To: Design office
Subject: Delta picker for the packing lines

We build packing lines for dry goods, and our customers keep asking for a robot that picks heavier packs from a moving belt. Please design a four-axis delta picker that hangs over the belt. We expect to build 60 a year.

It must carry 6 kg, gripper included, over a working diameter of 1050 mm, with 300 mm of height at the full diameter. The usual test cycle of 25 mm up, 305 mm across and 25 mm down, there and back, may take 0.85 s with the full load both ways, all shift long. The tool must turn a full turn each way, at 2,000 degrees/s, with 14 Nm continuous. Tools fit ISO 9409-1-50-4-M6.

The robot is screwed to the underside of our frame with M12 screws; we drill the frame to suit. Columns leave a clear circle of 1,250 mm for the upper arms in any position. Above the mounting face there is 500 mm of room. The frame is designed for a robot of 90 kg at most.

The hall is dry, dusty from cardboard, and up to 40 °C. There is no wash-down, but no lubricant may drip on the goods. Our cabinet has 230 V servo drives and its own controller. If power fails, the loaded arms must stay up, and a person must still be able to free each arm by hand.

We aim to build it for 20,000 euros, without the cabinet. Our shop has lathes, machining centres, grinding, sheet metal and welding. Within reach are foundries, forges, moulders, extruders, gear makers, composite firms, electronics assemblers and finishers.

**Design reasoning**

**What the cycle asks**

At 2.3 g, 305 mm across takes 2·√(0.305/22.6) = 0.23 s and each 25 mm lift 0.067 s. There and back is 0.73 s, inside the 0.85 s allowed, so I design for 2.3 g. The tool face then sees 6 × 9.81 × 3.3 = 194 N downward and 135 N sideways; I use 200 and 140 N. The load goes both ways without a rest, so the continuous torque counts as much as the peak.

**A long arm in a tight circle**

The 1,250 mm circle decides the layout. In the usual layout each arm points straight out from a shoulder in front of the centre. With a central drive and 108 mm motors, that shoulder sits about 150 mm out. The circle then leaves an arm of about 448 mm. With 990 mm rods and a swing of 30 degrees up and 60 down, the full diameter has at most 222 mm of height. The brief asks 300.

So I put each shoulder 100 mm beyond the centre and to one side, and let its arm cross under the plate. The lever grows to 637 mm while the elbow stays 537 mm from the centre. In the whole working cylinder the shoulders move only from about 9 degrees up to 51 down. The price is a skewed tube, 35 degrees off square, that is twisted as well as bent, and a tilting moment on the shoulder bearing.

**Shoulders**

A frameless motor of 6.3 Nm drives a 50:1 planetary reducer: 6.3 × 50 × 0.9, or about 280 Nm continuous. The drive limits the motor to 12 Nm, which gives 540 Nm. My estimates of the demand, still to be tested, are 265 Nm RMS at the bottom of the working space and 520 Nm at the lower rim. At 4,000 rpm the arm turns at 480 degrees/s.

The reducer is rated 330 Nm, 590 Nm at its peak and 430 Nm tilting. Its tapered roller output carries the arm, so no other shoulder bearing is needed. A strain-wave unit would have less play, but the price aim favours the planetary. The frameless kit shares one shaft with brake and encoder, and the whole motor ends 136 mm behind its seat on the bracket.

A black ring seats the reducer on the bracket. A 7075 carrier takes sixteen M5 screws from the arm hub to the output. The hub's skirt passes over the fixed flange with a 1 mm gap, which leaves a wall of 1.5 mm there.

**Arms, rods and joints**

The arm is an 80 × 72 mm carbon tube with lengthwise and 45 degree plies, bonded and pinned on milled aluminium ends. A moulded carbon arm would save joints, but a mould for 180 arms a year works against the price.

The peak of 540 Nm on a 0.637 m lever is 850 N, or about 425 N in each of two rods square to the arm. A 20 × 17 mm carbon rod buckles at π² × 140,000 × 3,754 / 990² = 5.3 kN.

Ball joints held by springs are simple, but the springs must outpull the rod at every moment, and a collision can drop a rod on the belt. I choose captive joints with two crossed pins: a trunnion in two sealed ball bearings, and an 8 mm hardened pin in a sealed needle bearing. They cost more pieces, but keep both rod and grease in place.

**Turning the tool**

A motor on the platform would add about 1 kg of motor and gear to the moving mass and hang a cable in the arms. I keep it on the head and send the turn down a central shaft with two cardan joints.

That shaft must lengthen by √(1250² + 525²) − 950 = 406 mm at the lower rim. A sliding quill in the hub could do it alone, but would need 458 mm of travel and stand about 575 mm above the plate. The room is 500 mm. So a telescope with a ball spline takes the working stroke, with 430 mm to extend. The quill only gives way beyond the telescope's ends. Two spring plungers of 66 N latch it in 90 degree dimples with about 130 N, against an estimated 35 N in a cycle.

The motor gives 2 Nm. A 4:1 planetary stage and a 40 to 80 tooth belt make 8:1, so 2 × 8 × 0.9 = 14.4 Nm at up to 2,000 degrees/s. The drive limits the peak to 24 Nm, a belt pull of 24 / 0.0637 = 377 N.

**Head and platform**

The head plate is 20 mm aluminium, about 600 mm across. The same plate in steel would add some 16 kg and break the 90 kg limit. Three brackets hang under it, each placed by a round dowel and a diamond pin, so that scatter in the hole spacing doesn't jam them.

The platform is milled aluminium, pocketed from below because it flies with the load. A 110 mm carbon sleeve and an aluminium nose carry the tool spindle in two 7006 angular contact bearings.

**Making 60 a year**

Castings would need patterns for plate, hubs, elbows and platform, and every bearing seat would still be machined. At 60 robots I mill and turn these from stock. Flat lids and straps are laser cut. Tubes, reducers, motor kits, splines, pulleys and bearings are bought. All of this serves the price aim.

**Cables and brakes**

Each arm motor's cables rise through the plate and lie in channels in its top, up to a connector hood. No cable crosses a moving joint. The hood has one socket for each drive, a 24 V socket, and three guarded buttons that each release one brake. They work only when their service line is fed, by the cabinet or, in a power failure, by a battery pack that is to come with each robot and be kept on its charger; neither is among the model's pieces yet. The pack gives a regulated 24 V and is plugged into the 24 V socket in place of the cabinet's cable, with the main switch locked off. A brake takes 12 / 24 = 0.5 A, so 2 Ah can free an arm for 4 hours. Without power the motor windings may not be shorted to slow the arm, so a second person must hold it, with about 90 / 0.637 = 141 N at the elbow.

**Assembly and service**

Brackets, reducers and the central hub go on the plate first, then the motors, built on the bench. Each arm motor slides into its reducer, whose clamp screw is reached through a plugged hole in the bracket. Wiring, central shaft and platform follow, then the arms, and the rods last. A rod comes off by removing two clips and pressing out two pins with a hand press. The telescope's nut is greased through a nipple.

**Check against the brief**

- 6 kg: not shown yet. By my estimates the shoulders have only about 5 % in hand in continuous torque, 4 % at the peak and 7 % in tilting. All three must be worked out with the final masses before release, then tested.
- 1050 mm diameter, 300 mm height: met; the shoulders use 9 of 30 degrees up and 51 of 60 down, the rods 32 of 40 degrees sideways, the telescope 406 of 430 mm.
- Cycle of 0.85 s: 0.73 s by calculation, which leaves 0.12 s for smooth starts and settling; this and continuous duty to be tested.
- Tool turn: 360 degrees each way met by the axis's range; 2,000 degrees/s met, as it takes 2,000 / 6 × 8 = 2,667 rpm and the motor's 750 W at 2 Nm mean 3,580; 14 Nm continuous has only 3 % in hand, on an assumed efficiency of 0.9, to be tested.
- Tool face and M12 mounting: met, with four M6 on a 50 mm circle, a 31.5 mm recess and a 6 mm dowel hole, and six M12 threads in the plate.
- Arm circle of 1,250 mm: met, 2·√(559² + 86²) = 1,131 mm.
- Room of 500 mm above: met, 424 mm with the quill fully up.
- 90 kg: my budget was 70 kg, but the pieces add up to about 80; to be weighed.
- 230 V drives: met, all four motors are rated for 230 V.
- Arms stay up: the brake holds 6 × 50 = 300 Nm against an estimated 90; to be tested.
- Freeing an arm by hand in a power failure: open. The brakes need 24 V to release, and the battery pack, which must still be added with its charger, can give each its 0.5 A, but a second person must hold the arm's 141 N. The brief speaks of one person, so the buyer must be asked whether two will do.
- 40 °C, dust, no drips: the bearings of arms, rods and tool are sealed and the splines have wipers, but the motors' bearings are only shielded; to be tested. Heat isn't worked out: the motors' maker must confirm their continuous torque in 40 °C air.
- 20,000 euros: not costed; bought and milled pieces must be quoted before release. Stock machining, planetary reducers and plain tubes serve it.

The weak spots are in the shoulder. Peak torque has about 4 % in hand, and tilting is estimated at 400 Nm of 430. The thin hub skirt flexes, by an estimated 0.4 mm, and needs a fatigue test. The reducer's mounting sizes are those of its class and must be checked with the supplier. Mechanical end stops at the shoulders are missed: the model has none, and only the controller limits their range. A control fault or a released brake could still swing an arm past its range into someone, so before release each shoulder must get a buffered stop just beyond either end of that range. A plain rubber block on the bracket won't do. A rotor at 4,000 rpm carries about 42 J, which reaches the stop through the reducer. At the reducer's peak of 590 Nm that takes 42 / 590 = 0.071 rad, or 4 degrees, with the motor off. If the motor still pushes with 540 Nm, only 50 Nm are left, and it takes 48 degrees. The bracket also ends 76 mm below the shoulder, so the lower stop has no seat. Still to be worked out are the place, stroke and force of the buffers, the energy of arm and load, how fast the drive cuts its torque, and what shock the reducer may take.

design.py (build123d, millimetres) builds the pieces and their assembly, and ends with product, the parts list, where each made piece names the folder of its shop programs. Part 1 of 4:

FILE: design.py
"""Four-axis delta picker with skewed upper arms: 1050 mm working diameter, 6 kg payload."""
from functools import cache
from math import acos, atan2, cos, hypot, pi, radians, sin, sqrt, tan

from build123d import *


# ---- Shop standards
EDGE = 0.5  # lead-in chamfer of turned edges and seats
SLIP = 0.04  # comes off a pilot or a shaft that slides in
MILLED_SLIP = 0.15  # and off a doweled pilot whose seat is too large for the boring head
TIGHT = 0.01  # the grip on a thin bearing ring
PIN_GRIP = 0.02  # the hole of a dowel is so much under
FIRM_GRIP = 0.03  # and that of a rod's needle bearing, or of a joint's pin that its fit alone holds
CUP_GRIP = 0.04  # and that of a drawn cup in a thin aluminium ear
NEEDLE_PLAY = 0.01  # between a pin and its needles, with the cup pressed in
SHRINK = 0.1  # and that of a stator, which goes into its housing at 150 C
END_PLAY = 0.3  # along a pin, for an eye or a block between two thrust washers
DIAMOND_LAND, DIAMOND_ANGLE = 1.5, 30  # of a pin that only clocks a piece, beside the dowel or pilot that centres it
CLAMP_GAP = 0.3  # is left under a ring that must bear on a bearing
BOND = 0.2  # on diameter, for epoxy
PITCH = {3: 0.5, 4: 0.7, 5: 0.8, 6: 1, 8: 1.25, 10: 1.5, 12: 1.75}
CLEARANCE = {3: 3.4, 4: 4.5, 5: 5.5, 6: 6.6, 8: 9}
COUNTERBORE = {3: 6.5, 4: 8, 5: 9.5, 6: 11, 8: 15}
CAP_HEAD = {3: 5.5, 4: 7, 5: 8.5, 6: 10, 8: 13}
SUNK_HEAD = {3: 6.72, 4: 8.96, 5: 11.2}
HEX_KEY = {3: 2.5, 4: 3, 5: 4, 6: 5, 8: 6}
FINE_PITCH = 1.5  # of glands, the hood's sockets and the spindle's locknut

# ---- Linkage. An arm's frame has its elbow toward +y and its hub toward -x; heights count from the plate's top.
ARM_ANGLES = (0, 120, 240)
SHOULDER_BACK, SHOULDER_DROP = 100, 138
LEVER, ELBOW_DROP = 637, 37
ROD_LENGTH, ROD_SPACING = 990, 216
PLATFORM_RADIUS = 108
SKEW = 35  # of the arm tube, off square to its shoulder
SHOULDER_RANGE, TOOL_RANGE = (-30, 60), (-360, 360)  # of each axis; the controller also limits the tool's place, in every mode
WORK_D, WORK_H = 1050, 300  # the tool stays in this cylinder under its place as drawn, and in a cone 100 deep below
ELBOW_RADIUS = LEVER - SHOULDER_BACK
ROD_RUN = ELBOW_RADIUS - PLATFORM_RADIUS
ROD_FALL = sqrt(ROD_LENGTH**2 - ROD_RUN**2)
ELBOW_Z = -SHOULDER_DROP - ELBOW_DROP
PLATFORM_Z = ELBOW_Z - ROD_FALL

# ---- Head plate and brackets. A drive's frame has z outward along the shoulder from the wall's inner face, and y up.
PLATE_T, PLATE_SIDE, PLATE_NOOK_R, PLATE_CORNER_R = 20, 192, 20, 2
WALL_IN, WALL_T, WALL_R = 270, 20, 76
WALL_SKIN, SPOT_FACE_D = 1, 141  # the angle's inside stays raw but for the motor's seat
WALL_OUT, WALL_TOP, CHEEK_OUT = WALL_IN + WALL_T, SHOULDER_DROP - PLATE_T, PLATE_SIDE - SHOULDER_BACK
CHEEK_LENGTH, CHEEK_KNEE, CHEEK_FOOT, CHEEK_R = 141, 38, 52, 40
BRACKET_SCREWS = [(-280, -45), (-280, -97), (-280, -182), (-215, -182), (-147, -182)]
BRACKET_DOWELS = [(-280, -140), (-181, -182)]  # a round dowel, and a diamond pin that is relieved toward it
BRACKET_THREAD, BRACKET_SINK, DOWEL_D, DOWEL_LENGTH = 17, 9, 8, 20
GAUGE_PINS, GAUGE_THREAD, GAUGE_THREAD_DEPTH, GAUGE_PIN_OUT = [(58, 97), (-31, 97)], (25, 97), 11, 8  # seat of the zeroing gauge
CELL_SCREWS, CELL_DOWEL, CELL_DOWEL_D = [(-245, -55), (-245, -147)], (-205, -150), 10  # to the cell's frame
LABEL_W, LABEL_H, LABEL_T, LABEL_AT = 67, 53, 0.8, (-197, -56)
PLATE_CLIP, PLATE_CLIP_THREAD = (108, -9), 10  # a thread for a hose clip, in the front edge
PLATE_POCKET, PLATE_POCKET_AT, PLATE_POCKET_DEPTH = (120, 48, 10), (-30, -154), 14  # lightens each side from below
CABLE_SLOT, CHANNEL_W, CHANNEL_DEPTH = (-195, -147), 20, 12
STRAP_L, STRAP_W, STRAP_T, STRAP_SINK, STRAP_AT, STRAP_SCREWS, STRAP_THREAD = 44, 12, 2, 3.5, 20, [(0, -16), (0, 16)], 8
STRAPS_AT = [(STRAP_AT, 185), (STRAP_AT, 62), ()]  # along each channel; the second pair keeps its cables down under pulley and belt, and the short third has only its dam
GRIP_SQUEEZE, DAM_BACK = 1.2, 34  # of the rubber under a strap, and of the dam that seals each channel so far from its end

# ---- Frameless motors, the same for all four axes but for the stack
STATOR_D, STATOR_BORE, WINDING_D, WINDING_H, WINDING_ROOM_D = 94, 60, 86, 6, 88
STATOR_SEAT, STATOR_PIN_D, STATOR_PIN_LENGTH, STATOR_KEYWAY, STATOR_PIN_REACH = STATOR_D - SHRINK, 4, 8, 2, 1.5
ROTOR_D, ROTOR_BORE = 59, 42
ARM_STACK, TURN_STACK = 48, 13
GUARD_D, GUARD_H = 64, 20  # a collar of the shoulder stator's potting keeps its leads off the shaft
SENSOR_AT, SENSOR_ANGLE, SENSOR_HOLE = 37, 210, 6  # the lead of the winding's temperature sensor passes the end shield here
FRONT_BEARING, REAR_BEARING = (17, 30, 7), (12, 28, 8)  # 6903 and 6001
FRONT_WALL, FRONT_LIP_D, STACK_GAP = 9, 26, 7
WAVE_WASHER, WAVE_GAP, WAVE_PRESS = (29.5, 25, 0.3), 1, 0.15  # behind the front bearing; it holds the shaft against the end shield
SHAFT_END_D, SHAFT_SHOULDER_D, SHAFT_COLLAR_D, SHAFT_COLLAR_T, SHAFT_NECK_D, TAIL_D, TAIL_FLAT = 14, 20, 46, 4, 15, 10, 4
SHIELD_D, SHIELD_T, SHIELD_PILOT, SHIELD_BOSS_D, SHIELD_BOSS, SHIELD_LIP_D, SHIELD_PCD, SHIELD_THREAD = 108, 6, 2, 36, 4, 24, 101, 8
BRAKE_D, BRAKE_T, ENCODER_T, BRAKE_PCD, DISC_D = 56, 26, 7, 48, 38
UNIT_PILOT_D, UNIT_PILOT, UNIT_SINK, UNIT_THREAD, UNIT_WALL = 40, 2, 3.5, 8, 1  # the brake is centred on the shield, and the encoder on the brake
DISC_HUB_D, DISC_GAP, DISC_CAP, TAIL_THREAD = 15, 0.3, 3, 10  # one screw clamps their hubs against the rear bearing, and the brake's is also bonded on the tail
DISC_FOOT, DISC_TOP = REAR_BEARING[2] - SHIELD_BOSS - SHIELD_T, ENCODER_T - UNIT_WALL - DISC_GAP
TAIL_END = DISC_TOP - DISC_CAP - CLAMP_GAP
SOCKET_FLANGE = 3
SIGNAL_SOCKET = (8, 0.5, 4, 8)  # mounting thread, its pitch and length, and the plug's thread: IEC 61076-2-104. Its lead is plugged into the unit after it is screwed in
# The power socket is crimped to the leads outside the motor, pushed straight in, and held by four screws, so that nothing is twisted: IEC 61076-2-111
POWER_FLANGE, POWER_GRID, POWER_HOLE, POWER_SPIGOT, POWER_NOSE = 25, 18, 14, 4, 12
POWER_PLUG, SIGNAL_PLUG, PLUG_START = (18, 42), (11, 28), 4
MOTOR_CABLE, TURN_CABLE, ENCODER_CABLE, BRAKE_CABLE, EARTH_CABLE, BUTTON_CABLE = 7, 6, 4.5, 3.5, 3.2, 2
PHASE_LEAD, UNIT_LEAD, SENSOR_LEAD, PHASE_PITCH = 2.2, 3, 1.6, 3  # inside the motors
CABLE_Z, LANES = -(CHANNEL_DEPTH + STRAP_SINK) / 2, {ENCODER_CABLE: -6.5, MOTOR_CABLE: 0, BRAKE_CABLE: 6.5}  # side by side in a channel

# ---- Shoulder drive
HOUSING_W, HOUSING_D, HOUSING_BLOCK = 108, 140, 31
HOUSING_BARREL_D, HOUSING_NOSE_D, HOUSING_NOSE, DRIVE_PCD = 107, 70, 4, 126
TERMINAL_ROOM, TERMINAL_FLAT, SOCKET_BACK = 21, 52, 13  # the free ring between winding and end shield, in which the leads are stowed, and the socket's seat over it
ARM_STACK_END = HOUSING_NOSE - FRONT_WALL - STACK_GAP
HOUSING_LENGTH = ARM_STACK + WINDING_H + TERMINAL_ROOM + SHIELD_PILOT - ARM_STACK_END
ARM_SOCKET_Z, ARM_STATOR_PIN_Z, ARM_SHAFT_END = SOCKET_BACK - HOUSING_LENGTH, -22, 28
COVER_D, COVER_BORE, COVER_LENGTH, COVER_PCD, COVER_LID_T, COVER_SPIGOT = 94, 88, 35, 82, 3, 1.5
COVER_SOCKETS, COVER_SPOT_D, COVER_SPOT = (8, 24), 13, 0.6  # of brake and encoder, from the shield
# The reducer has the mounting sizes of the size 110 flange planetaries; its output is ISO 9409-1-63-11-M6
REDUCER_RATIO, REDUCER_FACE, REDUCER_OUTPUT_D, REDUCER_OUTPUT_PCD, REDUCER_THREAD = 50, 96, 80, 63, 12
REDUCER_D, REDUCER_PCD, REDUCER_FLANGE_T, REDUCER_FLANGE_BACK = 145, 135, 8, 29
REDUCER_FRONT_D, REDUCER_FRONT_BACK, REDUCER_PILOT_D, REDUCER_PILOT, REDUCER_BODY_D, REDUCER_FOOT = 110, 7, 120, 10, 100, 0.5
REDUCER_FLANGE, REDUCER_FRONT = REDUCER_FACE - REDUCER_FLANGE_BACK, REDUCER_FACE - REDUCER_FRONT_BACK
REDUCER_JOURNAL_D, REDUCER_JOURNAL_Z, REDUCER_INPUT_D, REDUCER_SUN_D, REDUCER_SUN_Z = 90, 52, 25, 32, 46  # its inside
# Its slit hub clamps the plain end of the rotor shaft without play. The screw is driven from below, through a plugged hole in the bracket
INPUT_HUB_D, INPUT_HUB_T, INPUT_SLIT, INPUT_ROOM_D, INPUT_SCREW_X, INPUT_SCREW_Z, INPUT_SCREW_SEAT = 36, 11, 1.5, 44, 12, 10.5, 5
INPUT_ACCESS_D, ACCESS_PLUG, ACCESS_THREAD = 10, 12, 15
# Its flange is screwed through the black ring to the bracket, which centres and clocks the ring
SEAT_TOP, SEAT_SPIGOT_D, SEAT_SPIGOT, SEAT_DOWEL = REDUCER_FLANGE - REDUCER_FLANGE_T, 110, 3, (0, 66)
WALL_BORE = REDUCER_BODY_D + 1
CARRIER_D, CARRIER_T, CARRIER_BOSS_D, CARRIER_WEB, CARRIER_BORE = 142, 12, 112, 8, 40  # takes the hub's sixteen screws to the reducer's output
# It is a cup over the reducer's front. That leaves the hub a deep flange, which keeps the arm's tilting moment off the thin skirt
CARRIER_CUP_D, CARRIER_SEAT, CARRIER_CUP_GAP = 119, 86, 1
CARRIER_FOOT, CARRIER_TOP = CARRIER_SEAT - CARRIER_T, REDUCER_FACE + CARRIER_WEB

# ---- Upper arm
HUB_D, HUB_BORE, HUB_IN, HUB_OUT, HUB_NOSE_H = 150, 146, 38, 108, 65
HUB_RELIEF_D, HUB_RELIEF_TOP = 147, REDUCER_FLANGE + 2  # the hub's skirt flexes under the arm's tilting moment, and has this room round the fixed seat and flange
HUB_ROOT_R, HUB_STEP_D, HUB_STEP_TOP = 2, CARRIER_CUP_D + 2 * CARRIER_CUP_GAP, REDUCER_FACE + CARRIER_CUP_GAP  # the skirt's root, and the room for the carrier's cup
HUB_PCD, HUB_SCREWS, HUB_SINK = 132, 16, 5.5
HUB_DOWEL, OUTPUT_DOWEL, HUB_DOWEL_D, HUB_DOWEL_LENGTH = (HUB_PCD / 2, 0), (REDUCER_OUTPUT_PCD / 2, 0), 6, 12
# A diamond pin is pressed into the carrier up to its shoulder. Its head slides into the H7 hole of the reducer's output, whose floor shuts it in
OUTPUT_DOWEL_HEAD, OUTPUT_DOWEL_SHANK_D, OUTPUT_DOWEL_SHANK = 5.5, 4, 7
HUB_PLUGS, HUB_PLUG_DEPTH = [(-102, 13), (-102, -13)], 10  # threads for a hose clip
HUB_DISC_D, HUB_DISC_T, HUB_DISC_SPIGOT, HUB_DISC_PCD = 120, 8, 3, 99
HUB_DISC_ROOM_D, HUB_DISC_ROOM, HUB_DISC_THREAD = 80, 3, 9  # over the carrier's screws
TUBE_START, TUBE_COLLAR, TUBE_D, TUBE_BORE, TUBE_LENGTH = 102, 6, 80, 72, 577
SPIGOT_D, SPIGOT_LENGTH, SPIGOT_BORES = TUBE_BORE - 2 * BOND, 60, (68, 65, 62)  # its wall thins toward the tip, which spares the epoxy
ARM_PIN_D, ARM_PIN_LENGTH, ARM_PIN_AT = 6, 10, 14  # clocks and secures each end of the tube from below; the arm cures in a jig on its bores
HUB_MID = (HUB_IN + HUB_OUT) / 2
HUB_NOSE = (-TUBE_START - (HUB_OUT - HUB_MID) * tan(radians(SKEW)), -HUB_NOSE_H / 2)
ELBOW_SLOPE, ELBOW_TOP, ELBOW_TOP_W, ELBOW_BLEND, ELBOW_HEEL_R, ELBOW_BOSS_X = 30, 77.5, 48, 8, 8, 60
ELBOW_HOLLOW, ELBOW_NOTCH_Y, ELBOW_NOTCH_Z, ELBOW_NOTCH_R = 22, -16.5, 23, 6.5

# ---- Rods and their joints
LUG_R, LUG_IN, LUG_OUT = 21, 41, 86
LUG_BEARING, LUG_FLANGE_D, LUG_FLANGE_T = (17, 30, 7), 32.5, 1.5  # F6903
# The inner rings are clamped on a spacer that is longer than the lug asks, by more than the widths of rings, spacer and lug can lack together (0.24, 0.1 and 0.1).
# The outer rings are bonded where they then lie: no clamp goes through the balls
LUG_BORE, LUG_FLOAT, LUG_SPACER_RIB = LUG_BEARING[1] + SLIP / 2, 0.6, 3
ELBOW_OUTLINE = [(side * x, z) for side in (1, -1) for x, z in [(LUG_OUT, -2 * LUG_R), (LUG_OUT, LUG_R), (ELBOW_TOP_W / 2, ELBOW_TOP)][::side]]
TRUNNION_D, TRUNNION_TIP, TRUNNION_SHOULDER_D, TRUNNION_SLOT_FLOOR = 27, 12, 20.5, -14
TRUNNION_JOURNAL, TRUNNION_ROOT_R, TRUNNION_SINK = LUG_BEARING[0] - SLIP / 2, 0.3, 3  # a slide fit, with the largest root that the ring allows; its screw goes in through the slot
LUG_NUT_FLANGE, LUG_NUT_H, LUG_NUT_D, LUG_NUT_FLATS, LUG_NUT_PILOT_D, LUG_NUT_PILOT = 3.5, 8.5, 13, 10, 10, 2.5
TRUNNION_SEAT = LUG_OUT + LUG_FLANGE_T - ROD_SPACING / 2
TRUNNION_END = LUG_IN - LUG_FLANGE_T - LUG_FLOAT - ROD_SPACING / 2
TRUNNION_FOOT, LUG_SPACER = TRUNNION_END + LUG_FLOAT, TRUNNION_SEAT - TRUNNION_END - 2 * LUG_BEARING[2]
PIN_D, TRUNNION_FLATS, TRUNNION_FLAT_END = 8, 24, -8
# A rod's pin is ground to h5 and pressed through both ears; its head and a circlip lie on their flats
PIN_HEAD_D, PIN_HEAD, PIN_TAIL, PIN_GROOVE_D, PIN_GROOVE_W = 11, 1.5, 2.5, 6, 0.75
CLIP_D, CLIP_T, CLIP_MOUTH = 12, 0.7, 5.3  # DIN 6799 size 6
EYE_R, EYE_T, EYE_BLANK_D, NECK_LENGTH, NECK_R, ROD_COLLAR_END = 10.5, 10, 24, 46, 7, 57
EYE_BEARING, EYE_WASHER_D, EYE_WASHER_T = (PIN_D, 12, 12), 18, 1.5  # HK0812-2RS
TRUNNION_SLOT = EYE_T + 2 * EYE_WASHER_T + END_PLAY
ROD_D, ROD_BORE, ROD_SPIGOT, ROD_SPIGOT_BORE = 20, 17, 30, 11
ROD_DOWEL_D, ROD_DOWEL_AT = 3, 15  # keeps the two eyes in one plane; the rod cures in a jig on its eyes

# ---- Platform; heights count from its trunnions
PLATFORM_TOP, PLATFORM_BOTTOM, PLATFORM_ARM_W, PLATFORM_FILLET = 14, -33, 150, 8.5
PLATFORM_NOTCH_Y, PLATFORM_NOTCH_R = 67, 20
# Beside each lug the platform is pocketed from below, in two steps that follow the funnel: outline and depth
PLATFORM_POCKETS, PLATFORM_POCKET_R = [([(46, 86), (46, 50), (58, 37), (70, 44), (70, 86)], 18), ([(46, 86), (46, 72), (70, 47), (70, 86)], 42)], 6.5
FUNNEL_D, FUNNEL_BORE, FUNNEL_BOTTOM, PLATFORM_SPIGOT = 164, 96, -36, 22
SKIRT_D, SKIRT_BORE = 110, 106
NOSE_D, NOSE_TOP, NOSE_BOTTOM, NOSE_SOCKET, NOSE_ROOM_D, NOSE_FLOOR, NOSE_LIP_D = 128, -173, -228, 20, 104, -198, 49
NOSE_TAPER, NOSE_RIM_D = 16, 116
NOSE_GROOVE_D, NOSE_GROOVE_BORE, NOSE_GROOVE = 118, 76, 25  # lightens it from below
SPINDLE_BEARING, RETAINER_D, RETAINER_T, RETAINER_PCD, RETAINER_THREAD = (30, 55, 13), 74, 4, 65, 10  # 7006
SPINDLE_D, SPINDLE_BORE, SPINDLE_HOLLOW, SPINDLE_END, SPINDLE_PILOT_D, SPINDLE_PCD, SPINDLE_THREAD = 36, 22, 150, -233, 10, 19, 11
SPINDLE_DOWEL_D, SPINDLE_DOWEL_LENGTH, LOCKNUT_D, LOCKNUT_T = 4, 10, 45, 7  # KM6
FLANGE_D, FLANGE_T, FLANGE_PCD, FLANGE_RECESS_D, FLANGE_RECESS, FLANGE_DOWEL_D, FLANGE_PILOT = 63, 18, 50, 31.5, 11, 6, 3  # ISO 9409-1-50-4-M6
FLANGE_SLOT = 5  # the pilot centres the flange, and the spindle's dowel clocks it in a radial slot of this length
LOCKNUT_TOP, NOSE_LEDGE = NOSE_FLOOR - 2 * SPINDLE_BEARING[2], NOSE_FLOOR - CLAMP_GAP
TOOL_Z = PLATFORM_Z + SPINDLE_END - FLANGE_T

# ---- Central shaft
UPPER_CROSS_Z, LOWER_CROSS_Z = -150, PLATFORM_Z + PLATFORM_BOTTOM
FORK_D, FORK_GAP, EAR_R, FORK_THROAT, FORK_ROOT_R, FORK_BASE = 40, 23, 9, 24, 5.5, 30
# Each pin of a cross runs in a closed, sealed cup that is greased for life, and the block bears on the ears through four thrust washers
CROSS_H, CROSS_PIN_LENGTH, CROSS_PIN_START, CROSS_WASHER_D, CROSS_WASHER_T = 16, 16, 4.1, 15, 1.5
CROSS_W = FORK_GAP - 2 * CROSS_WASHER_T - END_PLAY
CUP, CUP_FLOOR, CUP_SINK = (PIN_D, 12, 10), 1, 0.2
QUILL_D, QUILL_BORE, QUILL_TOP, QUILL_BOTTOM, QUILL_FLAT, QUILL_LEAD, GROOVE_R = 25, 15, 344, -118, 11, 29, 2
COLLAR_D, COLLAR_H = 47, 18
UPPER_YOKE_D, UPPER_YOKE_TOP, UPPER_YOKE_SCREWS, UPPER_YOKE_LOCK, UPPER_YOKE_ANGLE = 55, 78, (62, 47), 73, 17
UPPER_YOKE_LOCK_ANGLES, UPPER_YOKE_SEAM, SEAM_W, SEAM_DEPTH = (UPPER_YOKE_ANGLE, -28), 40, 1.5, 1
MIDDLE_YOKE_LENGTH, BAR_SEAT, BAR_PIN_AT, BAR_PIN_D = 60, 28, 45, 6
BAR_D, BAR_BORE, BAR_NUT_D, BAR_NUT_LENGTH, BAR_NUT_SINK = 20, 14, 32, 60, 12
NUT_KEY_W, NUT_KEY_DEPTH, NUT_KEY_LENGTH, SLEEVE_KEYWAY = 4, 2.5, 25, 17.7  # DIN 6885
BAR_NUT_END, NUT_KEY_FLOOR = BAR_NUT_SINK + BAR_NUT_LENGTH, BAR_NUT_D / 2 - NUT_KEY_DEPTH
SLEEVE_D, SLEEVE_TOP, SLEEVE_BODY, SLEEVE_TAPER, SLEEVE_LENGTH, SLEEVE_END_D, SLEEVE_SOCKET = 49, -384, 68, 86, 110, 38, 30
SLEEVE_SCREW_AT, SLEEVE_LOCK_AT, SLEEVE_KEY_ANGLE = 48, 60, -120  # one set screw bears on the key, the other on the nut
SLEEVE_GROOVES, SLEEVE_GROOVE_W, SLEEVE_GROOVE_D = (-93, -101), 2, 37
WIPER_D, WIPER_T, WIPER_PCD, WIPER_THREAD = 48, 3, 40, 8
WIPER_RING_D, WIPER_LIP, WIPER_PRESS, WIPER_PLAY = 28, 1.5, 0.1, 0.3  # under the cap, a lip follows the bar into both its tracks
NIPPLE_ANGLE, NIPPLE_SPOT_D, NIPPLE_SPOT, NIPPLE_THREAD, NIPPLE_FLATS, NIPPLE_H, OIL_HOLE_D = 180, 9, 0.5, 6, 7, 3, 3  # DIN 3405 A M6, over the nut's oil hole
SHAFT_TUBE_D, SHAFT_TUBE_BORE = 30, 26
TUBE_PIN_D, TUBE_PIN_LENGTH, TUBE_PIN_AT, TUBE_PIN_ANGLE = 3, 5, 17, 90  # one at each end keeps the two cardan joints in phase
LOWER_YOKE_D, LOWER_YOKE_LENGTH, LOWER_YOKE_FLOOR, VENT_D = 36, 92, 52, 12
STOP_D, STOP_T, STOP_SPIGOT, STOP_PIN_AT, STOP_PIN_D = 25.6, 12, 20, 10, 4
TELESCOPE_RESERVE = 150  # it can close so much further than at the top of the working space
BAR_BOTTOM = LOWER_CROSS_Z + LOWER_YOKE_FLOOR + STOP_T + TELESCOPE_RESERVE
BAR_LENGTH = UPPER_CROSS_Z - BAR_SEAT - BAR_BOTTOM

# ---- Hub of axis 4
HUB_BEARING, HUB_BEARING_Z, HUB_LIP_D, HUB_SHOULDER_D = (80, 100, 10), (-62, -18), 94, 86  # 6816
BARREL_D, BARREL_TOP, BARREL_FLANGE_D, RING_TOP, RING_BOTTOM, RING_D, RING_PCD = 112, -4, 176, -30, -69, 178, 150
HUB_CLAMP_GAP = 0.5  # under the red ring and the clamp ring, so that both bear on the bearings at their least width
HOLLOW_BORE, HOLLOW_CEILING, HOLLOW_FLANGE_D, HOLLOW_FLANGE_T, HOLLOW_NECK_D = 60, 8, 110, 8, 64
CLAMP_T, CLAMP_PCD, CLAMP_THREAD = 4, 70, 10
BELL_D, BELL_BOTTOM, BELL_TOP, BELL_WALL, BELL_R = 116, 24, 90, 3, 8
NUT_D, NUT_LENGTH, NUT_FLANGE_D, NUT_FLANGE_T, NUT_PCD, NUT_SINK, NUT_THREAD = 42, 62, 62, 9, 52, 5.4, 12
# The telescope does the working stroke. Two sprung balls, 66 N each, latch the quill in 90 degree dimples: 130 N without any friction, against 35 N of quill
# and bar in a cycle. It unlatches only when the platform is moved past an end of the telescope, and is then pushed back by hand
DETENT_Z, DETENT_ANGLES, DETENT_BALL, DIMPLE = 16.5, (45, 225), 6, 2.6
PLUNGER_M, PLUNGER_LENGTH, PLUNGER_FRONT, PLUNGER_ROOM, PLUNGER_MOUTH, PLUNGER_LIP, PLUNGER_STROKE = 10, 23, 13.1, 6, 5.85, 0.2, (-0.17, 1.95)
DETENT_CENTRE = QUILL_D / 2 - DIMPLE + DETENT_BALL / sqrt(2)
QUILL_RANGE = (BELL_TOP + NUT_FLANGE_T + COLLAR_H - QUILL_TOP, HOLLOW_CEILING - UPPER_CROSS_Z - UPPER_YOKE_TOP)
TELESCOPE_STROKE = SLEEVE_TOP - BAR_NUT_END - BAR_BOTTOM

# ---- Belt drive of axis 4
BELT_PITCH, BELT_W, BELT_T, BELT_Z, HUB_TEETH, MOTOR_TEETH = 5, 20, 1.2, 2, 80, 40  # T5
BELT_CENTRES, BELT_ANGLE, BELT_ADJUST = 154, -30, 3
PULLEY_TOP, PULLEY_PCD, PULLEY_THREAD, PULLEY_FLANGE_D, PULLEY_FOOT, PULLEY_HUB_TOP = 23, 98, 14, 70, 0.9, 26
# The motor's pulley is a cup over a planetary stage, and sits on its output flange
GEAR_RATIO, GEAR_D, GEAR_FACE, GEAR_SPLIT, GEAR_PCD, GEAR_THREAD, GEAR_SINK, PULLEY_BORE = 4, 52, 5, 15, 42, 8, 3.5, 54
GEAR_FLANGE_D, GEAR_FLANGE_PCD, GEAR_PILOT_D, GEAR_PILOT, BOX_SPIGOT_D, BOX_SPIGOT = 40, 31, 20, 3, 32, 2
SUN_D, SUN_BORE, SUN_FLAT, SUN_TOP, TURN_SHAFT_END = 16, 8, 3, 26, 16.5
BOX_W, BOX_CHAMFER, BOX_BOTTOM, BOX_TOP, BOX_ANGLE, BOX_LID_T, BOX_LID_PCD = 112, 8, 29, 81, 30, 2, 132
POST_D, POST_GRID, POST_THREAD, POST_SINK, POST_SEAT_W = 14, (92, 46), 10, 9, 13
BOX_PLUG, BOX_PLUG_THREAD = (16, 62), 7
TURN_STACK_START = BOX_BOTTOM + FRONT_WALL + STACK_GAP
TURN_STATOR_PIN_Z = TURN_STACK_START + TURN_STACK / 2
BOX_SHIELD_Z = TURN_STACK_START + TURN_STACK + WINDING_H + 3
# A terminal box on the drive's rear takes both sockets. A wall parts it from the laminations, and the leads come over that wall from the winding
TERMINAL_W, TERMINAL_OUT, TERMINAL_ROOT_R, TERMINAL_IN, TERMINAL_WALL, TERMINAL_SIDE, TERMINAL_R = 36, 74, 10.5, 51, 6, 5, 6.5
TERMINAL_FLOOR, TERMINAL_SILL, TURN_SOCKET_Z, BOX_ENCODER_Z = BOX_BOTTOM + 3, TURN_STACK_START + TURN_STACK, 44, 72

# ---- Connector hood and brake board. The hood is a closed tub, bedded on the plate in flange sealant, with a window over the channels' ends
HOOD_AT, HOOD_L, HOOD_W, HOOD_H, HOOD_T, HOOD_FLOOR, HOOD_R, HOOD_INNER_R = (36, 114), 188, 84, 48, 8, 9, 4, 8.5
HOOD_WINDOW, HOOD_WINDOW_AT, HOOD_SCREWS, HOOD_THREAD = (104, 42, 10), (-26, 4), [(-78, 27), (-46, -27), (9, -27), (72, 0)], 10
HOOD_LID_T, HOOD_LID_THREAD, GASKET_T, GASKET_FITTED = 2, 6, 2, 1.4
SOCKET_XS, SOCKET_Z, SOCKET_M, SOCKET_D, SOCKET_IN = (-74, 2, -36, 40), 29, 20, 26, 10  # they point up, clear of the cell's frame
SUPPLY_X, SUPPLY_M, SUPPLY_D = 71, 16, 19
BUTTON_YS, BUTTON_Z, BUTTON_M, BUTTON_PITCH, BUTTON_IN, BUTTON_GUARD_D, BUTTON_GUARD = (-20, 0, 20), 34, 12, 1, 14, 16, 6
GLAND_XS, GLAND_Z, GLAND_M, GLAND_THREAD = (22, 46), 38, 12, 6
HOOD_EARTH, PLATE_EARTH, PLATE_BOND, BOND_THREAD, BOND_WASHER = (-22, -27), (24, 131), (-50, 212), 14, (11, 6.4, 0.7)
EARTH_THREAD, EARTH_RING, EARTH_WASHER_T, EARTH_REACH, EARTH_H = 9, (8, 4.3, 0.8), 0.5, 8, 11  # an M4 ring terminal on a toothed washer
BOARD_AT, BOARD_W, BOARD_L, BOARD_T, BOARD_HOLES, SPACER_H, BOARD_THREAD = (57, 0), 44, 60, 1.6, (36, 52), 5, 6.5
BOARD_ROWS, BOARD_SUPPLY, BOARD_BRAKE_X, BOARD_BUTTON_X, PLUG_PITCH = (-15, 0, 15), (0, 25), -14, 8, 2.5  # one row of plugs for each shoulder

BASE, HANG = (Align.CENTER, Align.CENTER, Align.MIN), (Align.CENTER, Align.CENTER, Align.MAX)


# ---- Patterns and frames
def polar(radius, angle):
    return radius * cos(radians(angle)), radius * sin(radians(angle))


def circle_of(pcd, count, start=0):
    return [polar(pcd / 2, start + 360 * i / count) for i in range(count)]


def corners_of(length, width):
    return [(x * length / 2, y * width / 2) for x in (-1, 1) for y in (-1, 1)]


def turned_by(point, angle):
    return tuple(Vector(point).rotate(Axis.Z, angle))[:2]


def thrice(points):
    return [turned_by(p, angle) for angle in ARM_ANGLES for p in points]


def tangent_from(point, radius):
    """Where a line from the point touches a circle about the origin, turning anticlockwise."""
    angle = atan2(point[1], point[0]) + acos(radius / hypot(*point))
    return radius * cos(angle), radius * sin(angle)


def radial(angle, radius, z):
    """A plane that faces outward from the z axis."""
    return Plane((*polar(radius, angle), z), x_dir=(*polar(1, angle + 90), 0), z_dir=(*polar(1, angle), 0))


HUB_FACE = Plane((-TUBE_START, 0, HUB_MID), x_dir=(0, 1, 0), z_dir=(-cos(radians(SKEW)), 0, -sin(radians(SKEW))))
TUBE_WAY = Vector(sin(radians(SKEW)), cos(radians(SKEW)), 0)
ELBOW_FACE = Plane(Vector(-WALL_IN - HUB_MID, TUBE_START - LEVER, ELBOW_DROP) + TUBE_WAY * (TUBE_COLLAR + TUBE_LENGTH), x_dir=(0, 0, 1), z_dir=-TUBE_WAY)
HOUSING_SOCKET, HOUSING_PIN = radial(90, TERMINAL_FLAT, ARM_SOCKET_Z), radial(90, HOUSING_W / 2, ARM_STATOR_PIN_Z)
BOX_SOCKET, BOX_ENCODER_SOCKET, BOX_PIN = radial(90, TERMINAL_OUT, TURN_SOCKET_Z), radial(90, TERMINAL_OUT, BOX_ENCODER_Z), radial(0, BOX_W / 2, TURN_STATOR_PIN_Z)
INPUT_SCREW = Plane((INPUT_SCREW_X, -INPUT_SCREW_SEAT, INPUT_SCREW_Z), x_dir=(1, 0, 0), z_dir=(0, -1, 0))
ACCESS_FACE = INPUT_SCREW.offset(WALL_R - INPUT_SCREW_SEAT)
COVER_SEATS = [radial(-90, COVER_D / 2 - COVER_SPOT, z) for z in COVER_SOCKETS]
PLATE_CLIP_FACE = Plane((PLATE_CLIP[0], -PLATE_SIDE, PLATE_CLIP[1]), x_dir=(1, 0, 0), z_dir=(0, -1, 0))
CHEEK_FACE = Plane((CHEEK_OUT, 0, 0), x_dir=(0, 0, -1), z_dir=(1, 0, 0))
BRACKET_TOP = Plane((-SHOULDER_BACK, WALL_TOP, -WALL_IN), x_dir=(0, 0, -1), z_dir=(0, 1, 0))
REDUCER_SCREWS, OUTPUT_SCREWS = circle_of(REDUCER_PCD, 8, 22.5), circle_of(REDUCER_OUTPUT_PCD, 12)[1:]
POWER_SCREWS, SENSOR_WAY = corners_of(POWER_GRID, POWER_GRID), polar(SENSOR_AT, SENSOR_ANGLE)
MOTOR_SCREWS, SHIELD_SCREWS = circle_of(DRIVE_PCD, 4, 45), circle_of(SHIELD_PCD, 4, 45)
BRAKE_SCREWS, ENCODER_TURN = circle_of(BRAKE_PCD, 3), 60
ENCODER_SCREWS, COVER_SCREWS = circle_of(BRAKE_PCD, 3, ENCODER_TURN), circle_of(COVER_PCD, 3, 60)
GEAR_SCREWS, GEAR_FLANGE_SCREWS = circle_of(GEAR_PCD, 6), circle_of(GEAR_FLANGE_PCD, 6)
HUB_RING, HUB_DISC_SCREWS = circle_of(HUB_PCD, HUB_SCREWS, 180 / HUB_SCREWS), circle_of(HUB_DISC_PCD, 2, 45)
RING_SCREWS, CLAMP_SCREWS, PULLEY_SCREWS, NUT_SCREWS = circle_of(RING_PCD, 6), circle_of(CLAMP_PCD, 6), circle_of(PULLEY_PCD, 6), circle_of(NUT_PCD, 4, 45)
RETAINER_SCREWS = circle_of(RETAINER_PCD, 6)
SPINDLE_SCREWS, SPINDLE_DOWEL = circle_of(SPINDLE_PCD, 4, 45), (SPINDLE_PCD / 2, 0)
TOOL_SCREWS, TOOL_DOWEL = circle_of(FLANGE_PCD, 4, 45), (FLANGE_PCD / 2, 0)
WIPER_SCREWS, BOX_LID_SCREWS, BOX_POSTS = circle_of(WIPER_PCD, 3, 60), circle_of(BOX_LID_PCD, 4, 45), corners_of(*POST_GRID)
BOX_AT = polar(BELT_CENTRES, BELT_ANGLE)
PLATE_POSTS = [(BOX_AT[0] + x, BOX_AT[1] + y) for x, y in (turned_by(p, BOX_ANGLE) for p in BOX_POSTS)]
PLATE_DOWELS = thrice([CELL_DOWEL])[:2]
PLATE_HOOD = [(HOOD_AT[0] + x, HOOD_AT[1] + y) for x, y in HOOD_SCREWS]
HOOD_LID_SCREWS = corners_of(HOOD_L - HOOD_T, HOOD_W - HOOD_T) + corners_of((HOOD_L - HOOD_T) / 3, HOOD_W - HOOD_T)
BOARD_SCREWS = [(BOARD_AT[0] + x, BOARD_AT[1] + y) for x, y in corners_of(*BOARD_HOLES)]
# Each arm's cables rise through a slot and lie sunk in a channel as far as the hood
SLOTS = [[turned_by((x, -SHOULDER_BACK), angle) for x in CABLE_SLOT] for angle in ARM_ANGLES]
CHANNEL_WAYS, CHANNEL_R = [[(-85, -SHOULDER_BACK), (-100, 20), (-20, 115)], [turned_by((75, -SHOULDER_BACK), 120)], [turned_by((-128, -SHOULDER_BACK), 240), (-23, 112)]], 30


# ---- Features
def section(outside, inside=(), edge=EDGE, chamfers=None, rounds=None):
    """Half the section of a turned piece. outside and inside list (diameter, from z, to z) upward. Square outer
    corners are broken by edge; chamfers and rounds give other sizes to the corners at (diameter, z)."""
    chamfers, rounds = chamfers or {}, rounds or {}
    inside = inside or [(0, outside[0][1], outside[-1][-1])]
    corners = [(d, z) for d, *ends in outside for z in ends] + [(d, z) for d, *ends in inside for z in ends][::-1]
    spots, points = [Vector(d / 2, z) for d, z in corners], []
    for i, (corner, spot) in enumerate(zip(corners, spots)):
        before, after = spot - spots[i - 1], spots[(i + 1) % len(spots)] - spot
        square = abs(before.dot(after)) < 1e-6 and before.cross(after).Z > 0 and spot.X > 0 and corner not in rounds
        size = chamfers.get(corner, min(edge, before.length / 4, after.length / 4)) if square else 0
        points += [spot - before.normalized() * size, spot + after.normalized() * size] if size else [spot]
    with BuildSketch(Plane.XZ) as half:
        Polygon(*points, align=None)
        for (d, z), radius in rounds.items():
            fillet(half.vertices().sort_by_distance((d / 2, z))[0], radius)
    return half.sketch


def on(points, z, down=False):
    """Places at height z that face up, or down."""
    return [Pos(x, y, z) * Rot(180 * down, 0, 0) for x, y in points]


def drilled(places, diameter, depth, lead_in=0):
    with Locations(*places):
        Cylinder(diameter / 2, depth, align=HANG, mode=Mode.SUBTRACT)
        if lead_in:
            Cone(diameter / 2, diameter / 2 + lead_in, lead_in, align=HANG, mode=Mode.SUBTRACT)


def tapped(places, size, depth, blind=True):
    """A metric thread; a blind one is drilled two and a half pitches deeper."""
    drilled(places, size, depth)
    if blind:
        drilled(places, round(size - PITCH[size], 1), depth + 2.5 * PITCH[size])


def counterbored(places, size, depth, sink):
    drilled(places, CLEARANCE[size], depth)
    drilled(places, COUNTERBORE[size], sink)


def countersunk(places, size, depth):
    drilled(places, CLEARANCE[size], depth, (SUNK_HEAD[size] - CLEARANCE[size]) / 2)


def flatted_bore(diameter, flat, bottom, top):
    with BuildSketch(Plane.XY.offset(bottom)) as outline:
        Circle(diameter / 2)
        split(bisect_by=Plane.YZ.offset(flat), keep=Keep.BOTTOM)
    extrude(outline.sketch, top - bottom, mode=Mode.SUBTRACT)


def lug_faces(y=0):
    """The outer faces of a pair of lugs."""
    return [Plane((side * LUG_OUT, y, 0), x_dir=(0, side, 0), z_dir=(side, 0, 0)) for side in (1, -1)]


def fork(way):
    """Cuts the ears of a cardan fork at +x and -x, on a piece whose body lies toward way along z."""
    with BuildSketch(Plane.YZ) as cheeks:
        with Locations(*[(side * (EAR_R + FORK_D / 2), way * (FORK_THROAT - FORK_D)) for side in (1, -1)]):
            RectangleRounded(FORK_D, 2 * FORK_D, FORK_ROOT_R)
        with Locations((0, -way * FORK_D / 2)):
            Rectangle(FORK_D, FORK_D)
        Circle(EAR_R, mode=Mode.SUBTRACT)
    extrude(cheeks.sketch, FORK_D, both=True, mode=Mode.SUBTRACT)
    with BuildSketch(Plane.XZ) as gap:
        with Locations((0, way * (FORK_THROAT - FORK_D))):
            RectangleRounded(FORK_GAP, 2 * FORK_D, FORK_ROOT_R)
    extrude(gap.sketch, FORK_D, both=True, mode=Mode.SUBTRACT)
    drilled([radial(0, FORK_D / 2, 0)], CUP[1] - CUP_GRIP, FORK_D)


# ---- Head
def plate_outline():
    nook_y = WALL_R - SHOULDER_BACK
    nook_x = (nook_y * sin(radians(30)) - PLATE_SIDE) / cos(radians(30))
    with BuildSketch() as outline:
        Polygon(*thrice([(nook_x, nook_y), (-WALL_OUT, nook_y), (-WALL_OUT, -PLATE_SIDE)]), align=None)
        nooks = outline.vertices().sort_by_distance((0, 0, 0))[:3]
        fillet(nooks, PLATE_NOOK_R)
        fillet(outline.vertices().sort_by_distance((0, 0, 0))[-6:], PLATE_CORNER_R)
    return outline.sketch


def plate_pocket():
    with BuildSketch() as pocket:
        with Locations(PLATE_POCKET_AT):
            RectangleRounded(*PLATE_POCKET)
    return pocket.sketch


def slots(ways, width, z):
    """Round-ended slots along the given lines."""
    with BuildSketch(Plane.XY.offset(z)) as sketch:
        for a, b in [(Vector(a), Vector(b)) for way in ways for a, b in zip(way, way[1:])]:
            SlotCenterPoint((a + b) / 2, b, width)
    return sketch.sketch


@cache
def channel_line(k):
    points = [SLOTS[k][1], *CHANNEL_WAYS[k]]
    with BuildLine() as line:
        FilletPolyline(*points, radius=CHANNEL_R) if len(points) > 2 else Line(*points)
    return line.wire()


def channels():
    with BuildSketch() as sketch:
        for k in range(3):
            SlotArc(channel_line(k), CHANNEL_W) if len(CHANNEL_WAYS[k]) > 1 else add(slots([[SLOTS[k][1], *CHANNEL_WAYS[k]]], CHANNEL_W, 0))
    return sketch.sketch


def across_channel(k, along):
    line = channel_line(k)
    return Plane(line @ (along / line.length), x_dir=line % (along / line.length), z_dir=(0, 0, 1))


def strap_places():
    return [across_channel(k, along).offset(-STRAP_SINK).location for k in range(3) for along in STRAPS_AT[k]]


def dam_places():
    return [across_channel(k, channel_line(k).length - DAM_BACK).offset(-CHANNEL_DEPTH).location for k in range(3)]


def strap_outline(play=0):
    with BuildSketch() as outline:
        SlotOverall(STRAP_L + play, STRAP_W + play, rotation=90)
    return outline.sketch


def post_slots():
    step = Vector(polar(BELT_ADJUST, BELT_ANGLE))
    return [[tuple(Vector(p) + step * side)[:2] for side in (-1, 1)] for p in PLATE_POSTS]


@cache
def make_head_plate():
    with BuildPart() as plate:
        extrude(plate_outline(), -PLATE_T)
        drilled([Pos()], BARREL_D, PLATE_T)
        tapped(on(RING_SCREWS, 0), 6, PLATE_T, blind=False)
        counterbored(on(thrice(BRACKET_SCREWS), 0), 8, PLATE_T, BRACKET_SINK)
        drilled(on(thrice(BRACKET_DOWELS), 0), DOWEL_D, PLATE_T)
        tapped(on(thrice(CELL_SCREWS), 0), 12, PLATE_T, blind=False)
        drilled(on(PLATE_DOWELS, 0), CELL_DOWEL_D, PLATE_T)
        tapped(on(PLATE_HOOD, 0), 4, HOOD_THREAD)
        tapped(on([PLATE_EARTH], 0), 4, EARTH_THREAD)
        tapped(on([PLATE_BOND], 0), 6, BOND_THREAD)
        tapped([PLATE_CLIP_FACE], 5, PLATE_CLIP_THREAD)
        extrude(slots(SLOTS, CHANNEL_W, 0), -PLATE_T, mode=Mode.SUBTRACT)
        extrude(channels(), CHANNEL_DEPTH, dir=(0, 0, -1), mode=Mode.SUBTRACT)
        for place in strap_places():
            extrude(place * strap_outline(1), STRAP_SINK, mode=Mode.SUBTRACT)
            tapped([place * at for at in on(STRAP_SCREWS, 0)], 3, STRAP_THREAD)
        extrude(slots(post_slots(), CLEARANCE[6], 0), -PLATE_T, mode=Mode.SUBTRACT)
        extrude(slots(post_slots(), POST_SEAT_W, -PLATE_T), POST_SINK, mode=Mode.SUBTRACT)
        for angle in ARM_ANGLES:
            extrude(Pos(0, 0, -PLATE_T) * Rot(0, 0, angle) * plate_pocket(), PLATE_POCKET_DEPTH, mode=Mode.SUBTRACT)
    return plate.part


@cache
def make_bracket():
    with BuildPart() as bracket:
        with BuildSketch(Plane.XY.offset(-WALL_SKIN)):
            Polygon((-WALL_R, 0), (0, -WALL_R), (CHEEK_OUT, -WALL_R), (CHEEK_OUT, WALL_TOP), (-WALL_R, WALL_TOP), align=None)
            Circle(WALL_R)
        extrude(amount=WALL_T + WALL_SKIN)
        with BuildSketch(CHEEK_FACE) as cheek:
            Polygon((0, -WALL_R), (CHEEK_FOOT, -WALL_R), (CHEEK_LENGTH, CHEEK_KNEE), (CHEEK_LENGTH, WALL_TOP), (0, WALL_TOP), align=None)
            fillet([v for v in cheek.vertices() if v.X > 1 and v.Y < WALL_TOP - 1], CHEEK_R)
        extrude(amount=-WALL_T - WALL_SKIN)
        drilled([Pos()], SPOT_FACE_D, WALL_SKIN)
        drilled([Pos(0, 0, WALL_T)], WALL_BORE, WALL_T)
        drilled([Pos(0, 0, WALL_T)], SEAT_SPIGOT_D, SEAT_SPIGOT, EDGE)
        drilled(on([SEAT_DOWEL], WALL_T), DOWEL_D - PIN_GRIP, DOWEL_LENGTH / 2)
        tapped(on(REDUCER_SCREWS + MOTOR_SCREWS, WALL_T), 5, WALL_T + WALL_SKIN, blind=False)
        tapped([ACCESS_FACE], ACCESS_PLUG, ACCESS_THREAD)
        drilled([ACCESS_FACE], round(ACCESS_PLUG - PITCH[ACCESS_PLUG], 1), WALL_R / 2)
        drilled(on(GAUGE_PINS, WALL_T), DOWEL_D - PIN_GRIP, DOWEL_LENGTH - GAUGE_PIN_OUT)
        tapped(on([GAUGE_THREAD], WALL_T), 8, GAUGE_THREAD_DEPTH)
        tapped([BRACKET_TOP.location * at for at in on(BRACKET_SCREWS, 0)], 8, BRACKET_THREAD)
        drilled([BRACKET_TOP.location * at for at in on(BRACKET_DOWELS, 0)], DOWEL_D - PIN_GRIP, DOWEL_LENGTH / 2)
    return bracket.part


@cache
def make_rating_plate():
    with BuildPart() as label:
        with BuildSketch():
            RectangleRounded(LABEL_W, LABEL_H, 1.5)
        extrude(amount=LABEL_T)
    return label.part


@cache
def make_cable_strap():
    with BuildPart() as strap:
        extrude(strap_outline(), STRAP_T)
        drilled(on(STRAP_SCREWS, STRAP_T), CLEARANCE[3], STRAP_T)
    return strap.part


# ---- Motors
def socket_screws(seat):
    return [seat.location * at for at in on(POWER_SCREWS, 0)]

def motor_housing_section():
    wall = HOUSING_NOSE - FRONT_WALL
    seat_end = wall + FRONT_BEARING[2] + WAVE_GAP
    return section([(HOUSING_BARREL_D, -HOUSING_LENGTH, -HOUSING_BLOCK), (HOUSING_D, -HOUSING_BLOCK, 0), (HOUSING_NOSE_D - SLIP, 0, HOUSING_NOSE)],
                   [(STATOR_SEAT, -HOUSING_LENGTH, ARM_STACK_END), (WINDING_ROOM_D, ARM_STACK_END, wall), (FRONT_BEARING[1], wall, seat_end), (FRONT_LIP_D, seat_end, HOUSING_NOSE)])


@cache
def make_motor_housing():
    with BuildPart() as housing:
        revolve(motor_housing_section(), Axis.Z)
        Box(HOUSING_W, HOUSING_W, 4 * HOUSING_LENGTH, mode=Mode.INTERSECT)
        with Locations(HOUSING_SOCKET):
            Box(HOUSING_W, 2 * SOCKET_BACK + 2, HOUSING_W, align=BASE, mode=Mode.SUBTRACT)
        drilled(on(MOTOR_SCREWS, 0), CLEARANCE[5], HOUSING_BLOCK)
        tapped(on(SHIELD_SCREWS, -HOUSING_LENGTH, down=True), 3, SHIELD_THREAD)
        drilled([HOUSING_SOCKET], POWER_HOLE, HOUSING_W / 4)
        tapped(socket_screws(HOUSING_SOCKET), 3, HOUSING_W / 4, blind=False)
        drilled([HOUSING_PIN], STATOR_PIN_D - PIN_GRIP, HOUSING_W / 4)
    return housing.part


def end_shield_section():
    seat_end = REAR_BEARING[2] - SHIELD_BOSS
    return section([(SHIELD_BOSS_D, -SHIELD_BOSS, -SHIELD_PILOT), (STATOR_SEAT - SLIP, -SHIELD_PILOT, 0), (SHIELD_D, 0, SHIELD_T), (UNIT_PILOT_D - SLIP, SHIELD_T, SHIELD_T + UNIT_PILOT)],
                   [(REAR_BEARING[1], -SHIELD_BOSS, seat_end), (SHIELD_LIP_D, seat_end, SHIELD_T + UNIT_PILOT)])


@cache
def make_end_shield():
    with BuildPart() as shield:
        revolve(end_shield_section(), Axis.Z)
        drilled(on(SHIELD_SCREWS, SHIELD_T), CLEARANCE[3], SHIELD_T)
        tapped(on(BRAKE_SCREWS + COVER_SCREWS, SHIELD_T), 3, SHIELD_T + SHIELD_PILOT, blind=False)
        drilled(on([SENSOR_WAY], SHIELD_T), SENSOR_HOLE, SHIELD_T + SHIELD_PILOT)
    return shield.part


# A rotor shaft's z runs from its front bearing's inner face toward the tail: stack, end shield, tail's end past the shield, driving end and its diameter
ARM_SHAFT = (ARM_STACK, HOUSING_NOSE - FRONT_WALL + HOUSING_LENGTH, BRAKE_T + TAIL_END, HOUSING_NOSE - FRONT_WALL - ARM_SHAFT_END, SHAFT_END_D)
TURN_SHAFT = (TURN_STACK, BOX_SHIELD_Z - BOX_BOTTOM - FRONT_WALL, TAIL_END, TURN_SHAFT_END - BOX_BOTTOM - FRONT_WALL, SUN_BORE)


def shaft_seats(stack, shield, tail, end, end_d):
    """The ground seats: driving end, front journal, rotor seat, rear journal, tail."""
    rear, rear_end = shield - SHIELD_BOSS, shield + SHIELD_T + DISC_FOOT - CLAMP_GAP
    return [(end_d - SLIP / 2, end, -FRONT_WALL), (FRONT_BEARING[0] + TIGHT, -FRONT_WALL, 0), (ROTOR_BORE - SLIP, STACK_GAP, STACK_GAP + stack),
            (REAR_BEARING[0] + TIGHT, rear, rear_end), (TAIL_D - SLIP / 2, rear_end, shield + SHIELD_T + tail)]


def shaft_section(sizes, stock=0):
    end, front, seat, rear, tail = [(d + stock, a, b) for d, a, b in shaft_seats(*sizes)]
    collar = STACK_GAP - SHAFT_COLLAR_T
    return section([end, front, (SHAFT_SHOULDER_D, 0, collar), (SHAFT_COLLAR_D, collar, STACK_GAP), seat, (SHAFT_NECK_D, seat[2], rear[1]), rear, tail])


def shaft_flat(height, diameter, start, end):
    with Locations((height + diameter / 2, 0, start)):
        Box(diameter, diameter, end - start, align=BASE, mode=Mode.SUBTRACT)


def rotor_shaft(sizes):
    tail = shaft_seats(*sizes)[-1]
    with BuildPart() as shaft:
        revolve(shaft_section(sizes), Axis.Z)
        shaft_flat(TAIL_FLAT, *tail)
        tapped([Pos(0, 0, tail[2])], 4, TAIL_THREAD)
    return shaft.part


@cache
def make_rotor_shaft():
    return rotor_shaft(ARM_SHAFT)


@cache
def make_drive_shaft():
    with BuildPart() as shaft:
        add(rotor_shaft(TURN_SHAFT))
        shaft_flat(SUN_FLAT, *shaft_seats(*TURN_SHAFT)[0])
    return shaft.part


def brake_cover_section():
    return section([(COVER_D, 0, COVER_LENGTH)], [(COVER_BORE, 0, COVER_LENGTH)])


@cache
def make_brake_cover():
    with BuildPart() as cover:
        revolve(brake_cover_section(), Axis.Z)
        drilled([seat.offset(COVER_SPOT) for seat in COVER_SEATS], COVER_SPOT_D, COVER_SPOT)
        drilled(COVER_SEATS, SIGNAL_SOCKET[0], COVER_D / 4)
    return cover.part


def cover_lid_section():
    return section([(COVER_BORE - 0.1, -COVER_SPIGOT, 0), (COVER_D, 0, COVER_LID_T)])


@cache
def make_cover_lid():
    with BuildPart() as lid:
        revolve(cover_lid_section(), Axis.Z)
        drilled(on(COVER_SCREWS, COVER_LID_T), CLEARANCE[3], COVER_LID_T + COVER_SPIGOT)
    return lid.part


# ---- Between bracket, reducer and arm
def reducer_seat_section():
    foot = WALL_T - SEAT_SPIGOT + EDGE
    return section([(SEAT_SPIGOT_D - MILLED_SLIP, foot, WALL_T), (REDUCER_D, WALL_T, SEAT_TOP)], [(WALL_BORE, foot, WALL_T + SEAT_SPIGOT), (REDUCER_PILOT_D, WALL_T + SEAT_SPIGOT, SEAT_TOP)])


@cache
def make_reducer_seat():
    with BuildPart() as seat:
        revolve(reducer_seat_section(), Axis.Z)
        drilled(on(REDUCER_SCREWS, SEAT_TOP), CLEARANCE[5], SEAT_TOP - WALL_T)
        drilled(on([SEAT_DOWEL], WALL_T, down=True), DOWEL_D, DOWEL_LENGTH / 2 + 1)
    return seat.part


def hub_carrier_section():
    recess = REDUCER_FRONT + 1
    return section([(CARRIER_D, CARRIER_FOOT, CARRIER_SEAT), (CARRIER_CUP_D, CARRIER_SEAT, REDUCER_FACE), (CARRIER_BOSS_D - MILLED_SLIP, REDUCER_FACE, CARRIER_TOP)],
                   [(REDUCER_FRONT_D + 2, CARRIER_FOOT, recess), (REDUCER_OUTPUT_D, recess, REDUCER_FACE), (CARRIER_BORE, REDUCER_FACE, CARRIER_TOP)])


@cache
def make_hub_carrier():
    with BuildPart() as carrier:
        revolve(hub_carrier_section(), Axis.Z)
        drilled(on(OUTPUT_SCREWS, CARRIER_TOP), CLEARANCE[6], CARRIER_WEB)
        drilled(on([OUTPUT_DOWEL], CARRIER_TOP), OUTPUT_DOWEL_SHANK_D - PIN_GRIP, CARRIER_WEB)
        tapped(on(HUB_DISC_SCREWS, CARRIER_TOP), 5, HUB_DISC_THREAD)
        tapped(on(HUB_RING, CARRIER_SEAT), 5, CARRIER_T, blind=False)
        drilled(on([HUB_DOWEL], CARRIER_SEAT), HUB_DOWEL_D - PIN_GRIP, HUB_DOWEL_LENGTH / 2)
    return carrier.part


# ---- Upper arm
@cache
def make_arm_hub():
    flank = tangent_from(HUB_NOSE, HUB_D / 2)
    with BuildPart() as hub:
        with BuildSketch(Plane.XY.offset(HUB_IN)):
            Polygon(HUB_NOSE, flank, (flank[0], -flank[1]), (HUB_NOSE[0], -HUB_NOSE[1]), align=None)
            Circle(HUB_D / 2)
        extrude(amount=HUB_OUT - HUB_IN)
        split(bisect_by=HUB_FACE, keep=Keep.BOTTOM)
        with Locations(HUB_FACE):
            Cylinder(TUBE_D / 2, TUBE_COLLAR, align=BASE)
        tube_spigot(HUB_FACE.offset(TUBE_COLLAR), TUBE_COLLAR)
        room = [(HUB_RELIEF_D, HUB_IN, HUB_RELIEF_TOP), (HUB_BORE, HUB_RELIEF_TOP, CARRIER_SEAT), (HUB_STEP_D, CARRIER_SEAT, HUB_STEP_TOP)]
        revolve(section(room, edge=0, rounds={(HUB_BORE, CARRIER_SEAT): HUB_ROOT_R}), Axis.Z, mode=Mode.SUBTRACT)
        drilled([Pos(0, 0, HUB_OUT)], CARRIER_BOSS_D, HUB_OUT - REDUCER_FACE, EDGE)
        counterbored(on(HUB_RING, HUB_OUT), 5, HUB_OUT - CARRIER_SEAT, HUB_SINK)
        drilled(on([HUB_DOWEL], CARRIER_SEAT, down=True), HUB_DOWEL_D, HUB_DOWEL_LENGTH / 2 + 1)
        tapped(on(HUB_PLUGS, HUB_OUT), 5, HUB_PLUG_DEPTH)
    return hub.part


def spigot_steps(hollow):
    """The bores of a spigot, and their depths from its tip; the last runs on past the shoulder by hollow."""
    return [(bore, SPIGOT_LENGTH * i / len(SPIGOT_BORES) + hollow * (i == len(SPIGOT_BORES))) for i, bore in enumerate(SPIGOT_BORES, 1)]


def spigot_pin(shoulder):
    return Plane(shoulder.location * radial(180, SPIGOT_D / 2, ARM_PIN_AT).location)


def tube_spigot(shoulder, hollow):
    """The hollow spigot that the arm tube is bonded and pinned on."""
    with Locations(shoulder):
        Cylinder(SPIGOT_D / 2, SPIGOT_LENGTH - EDGE, align=BASE)
    with Locations(shoulder.offset(SPIGOT_LENGTH)):
        Cone(SPIGOT_D / 2, SPIGOT_D / 2 - EDGE, EDGE, align=HANG)
    for bore, depth in spigot_steps(hollow):
        drilled([shoulder.offset(SPIGOT_LENGTH)], bore, depth)
    drilled([spigot_pin(shoulder)], ARM_PIN_D - PIN_GRIP, ARM_PIN_LENGTH)


def hub_disc_section():
    return section([(CARRIER_BOSS_D - BOND, -HUB_DISC_SPIGOT, 0), (HUB_DISC_D, 0, HUB_DISC_T)], [(HUB_DISC_ROOM_D, -HUB_DISC_SPIGOT, HUB_DISC_ROOM), (0, HUB_DISC_ROOM, HUB_DISC_T)],
                   chamfers={(HUB_DISC_D, HUB_DISC_T): 2})


@cache
def make_hub_disc():
    with BuildPart() as disc:
        revolve(hub_disc_section(), Axis.Z)
        countersunk(on(HUB_DISC_SCREWS, HUB_DISC_T), 5, HUB_DISC_T + HUB_DISC_SPIGOT)
    return disc.part
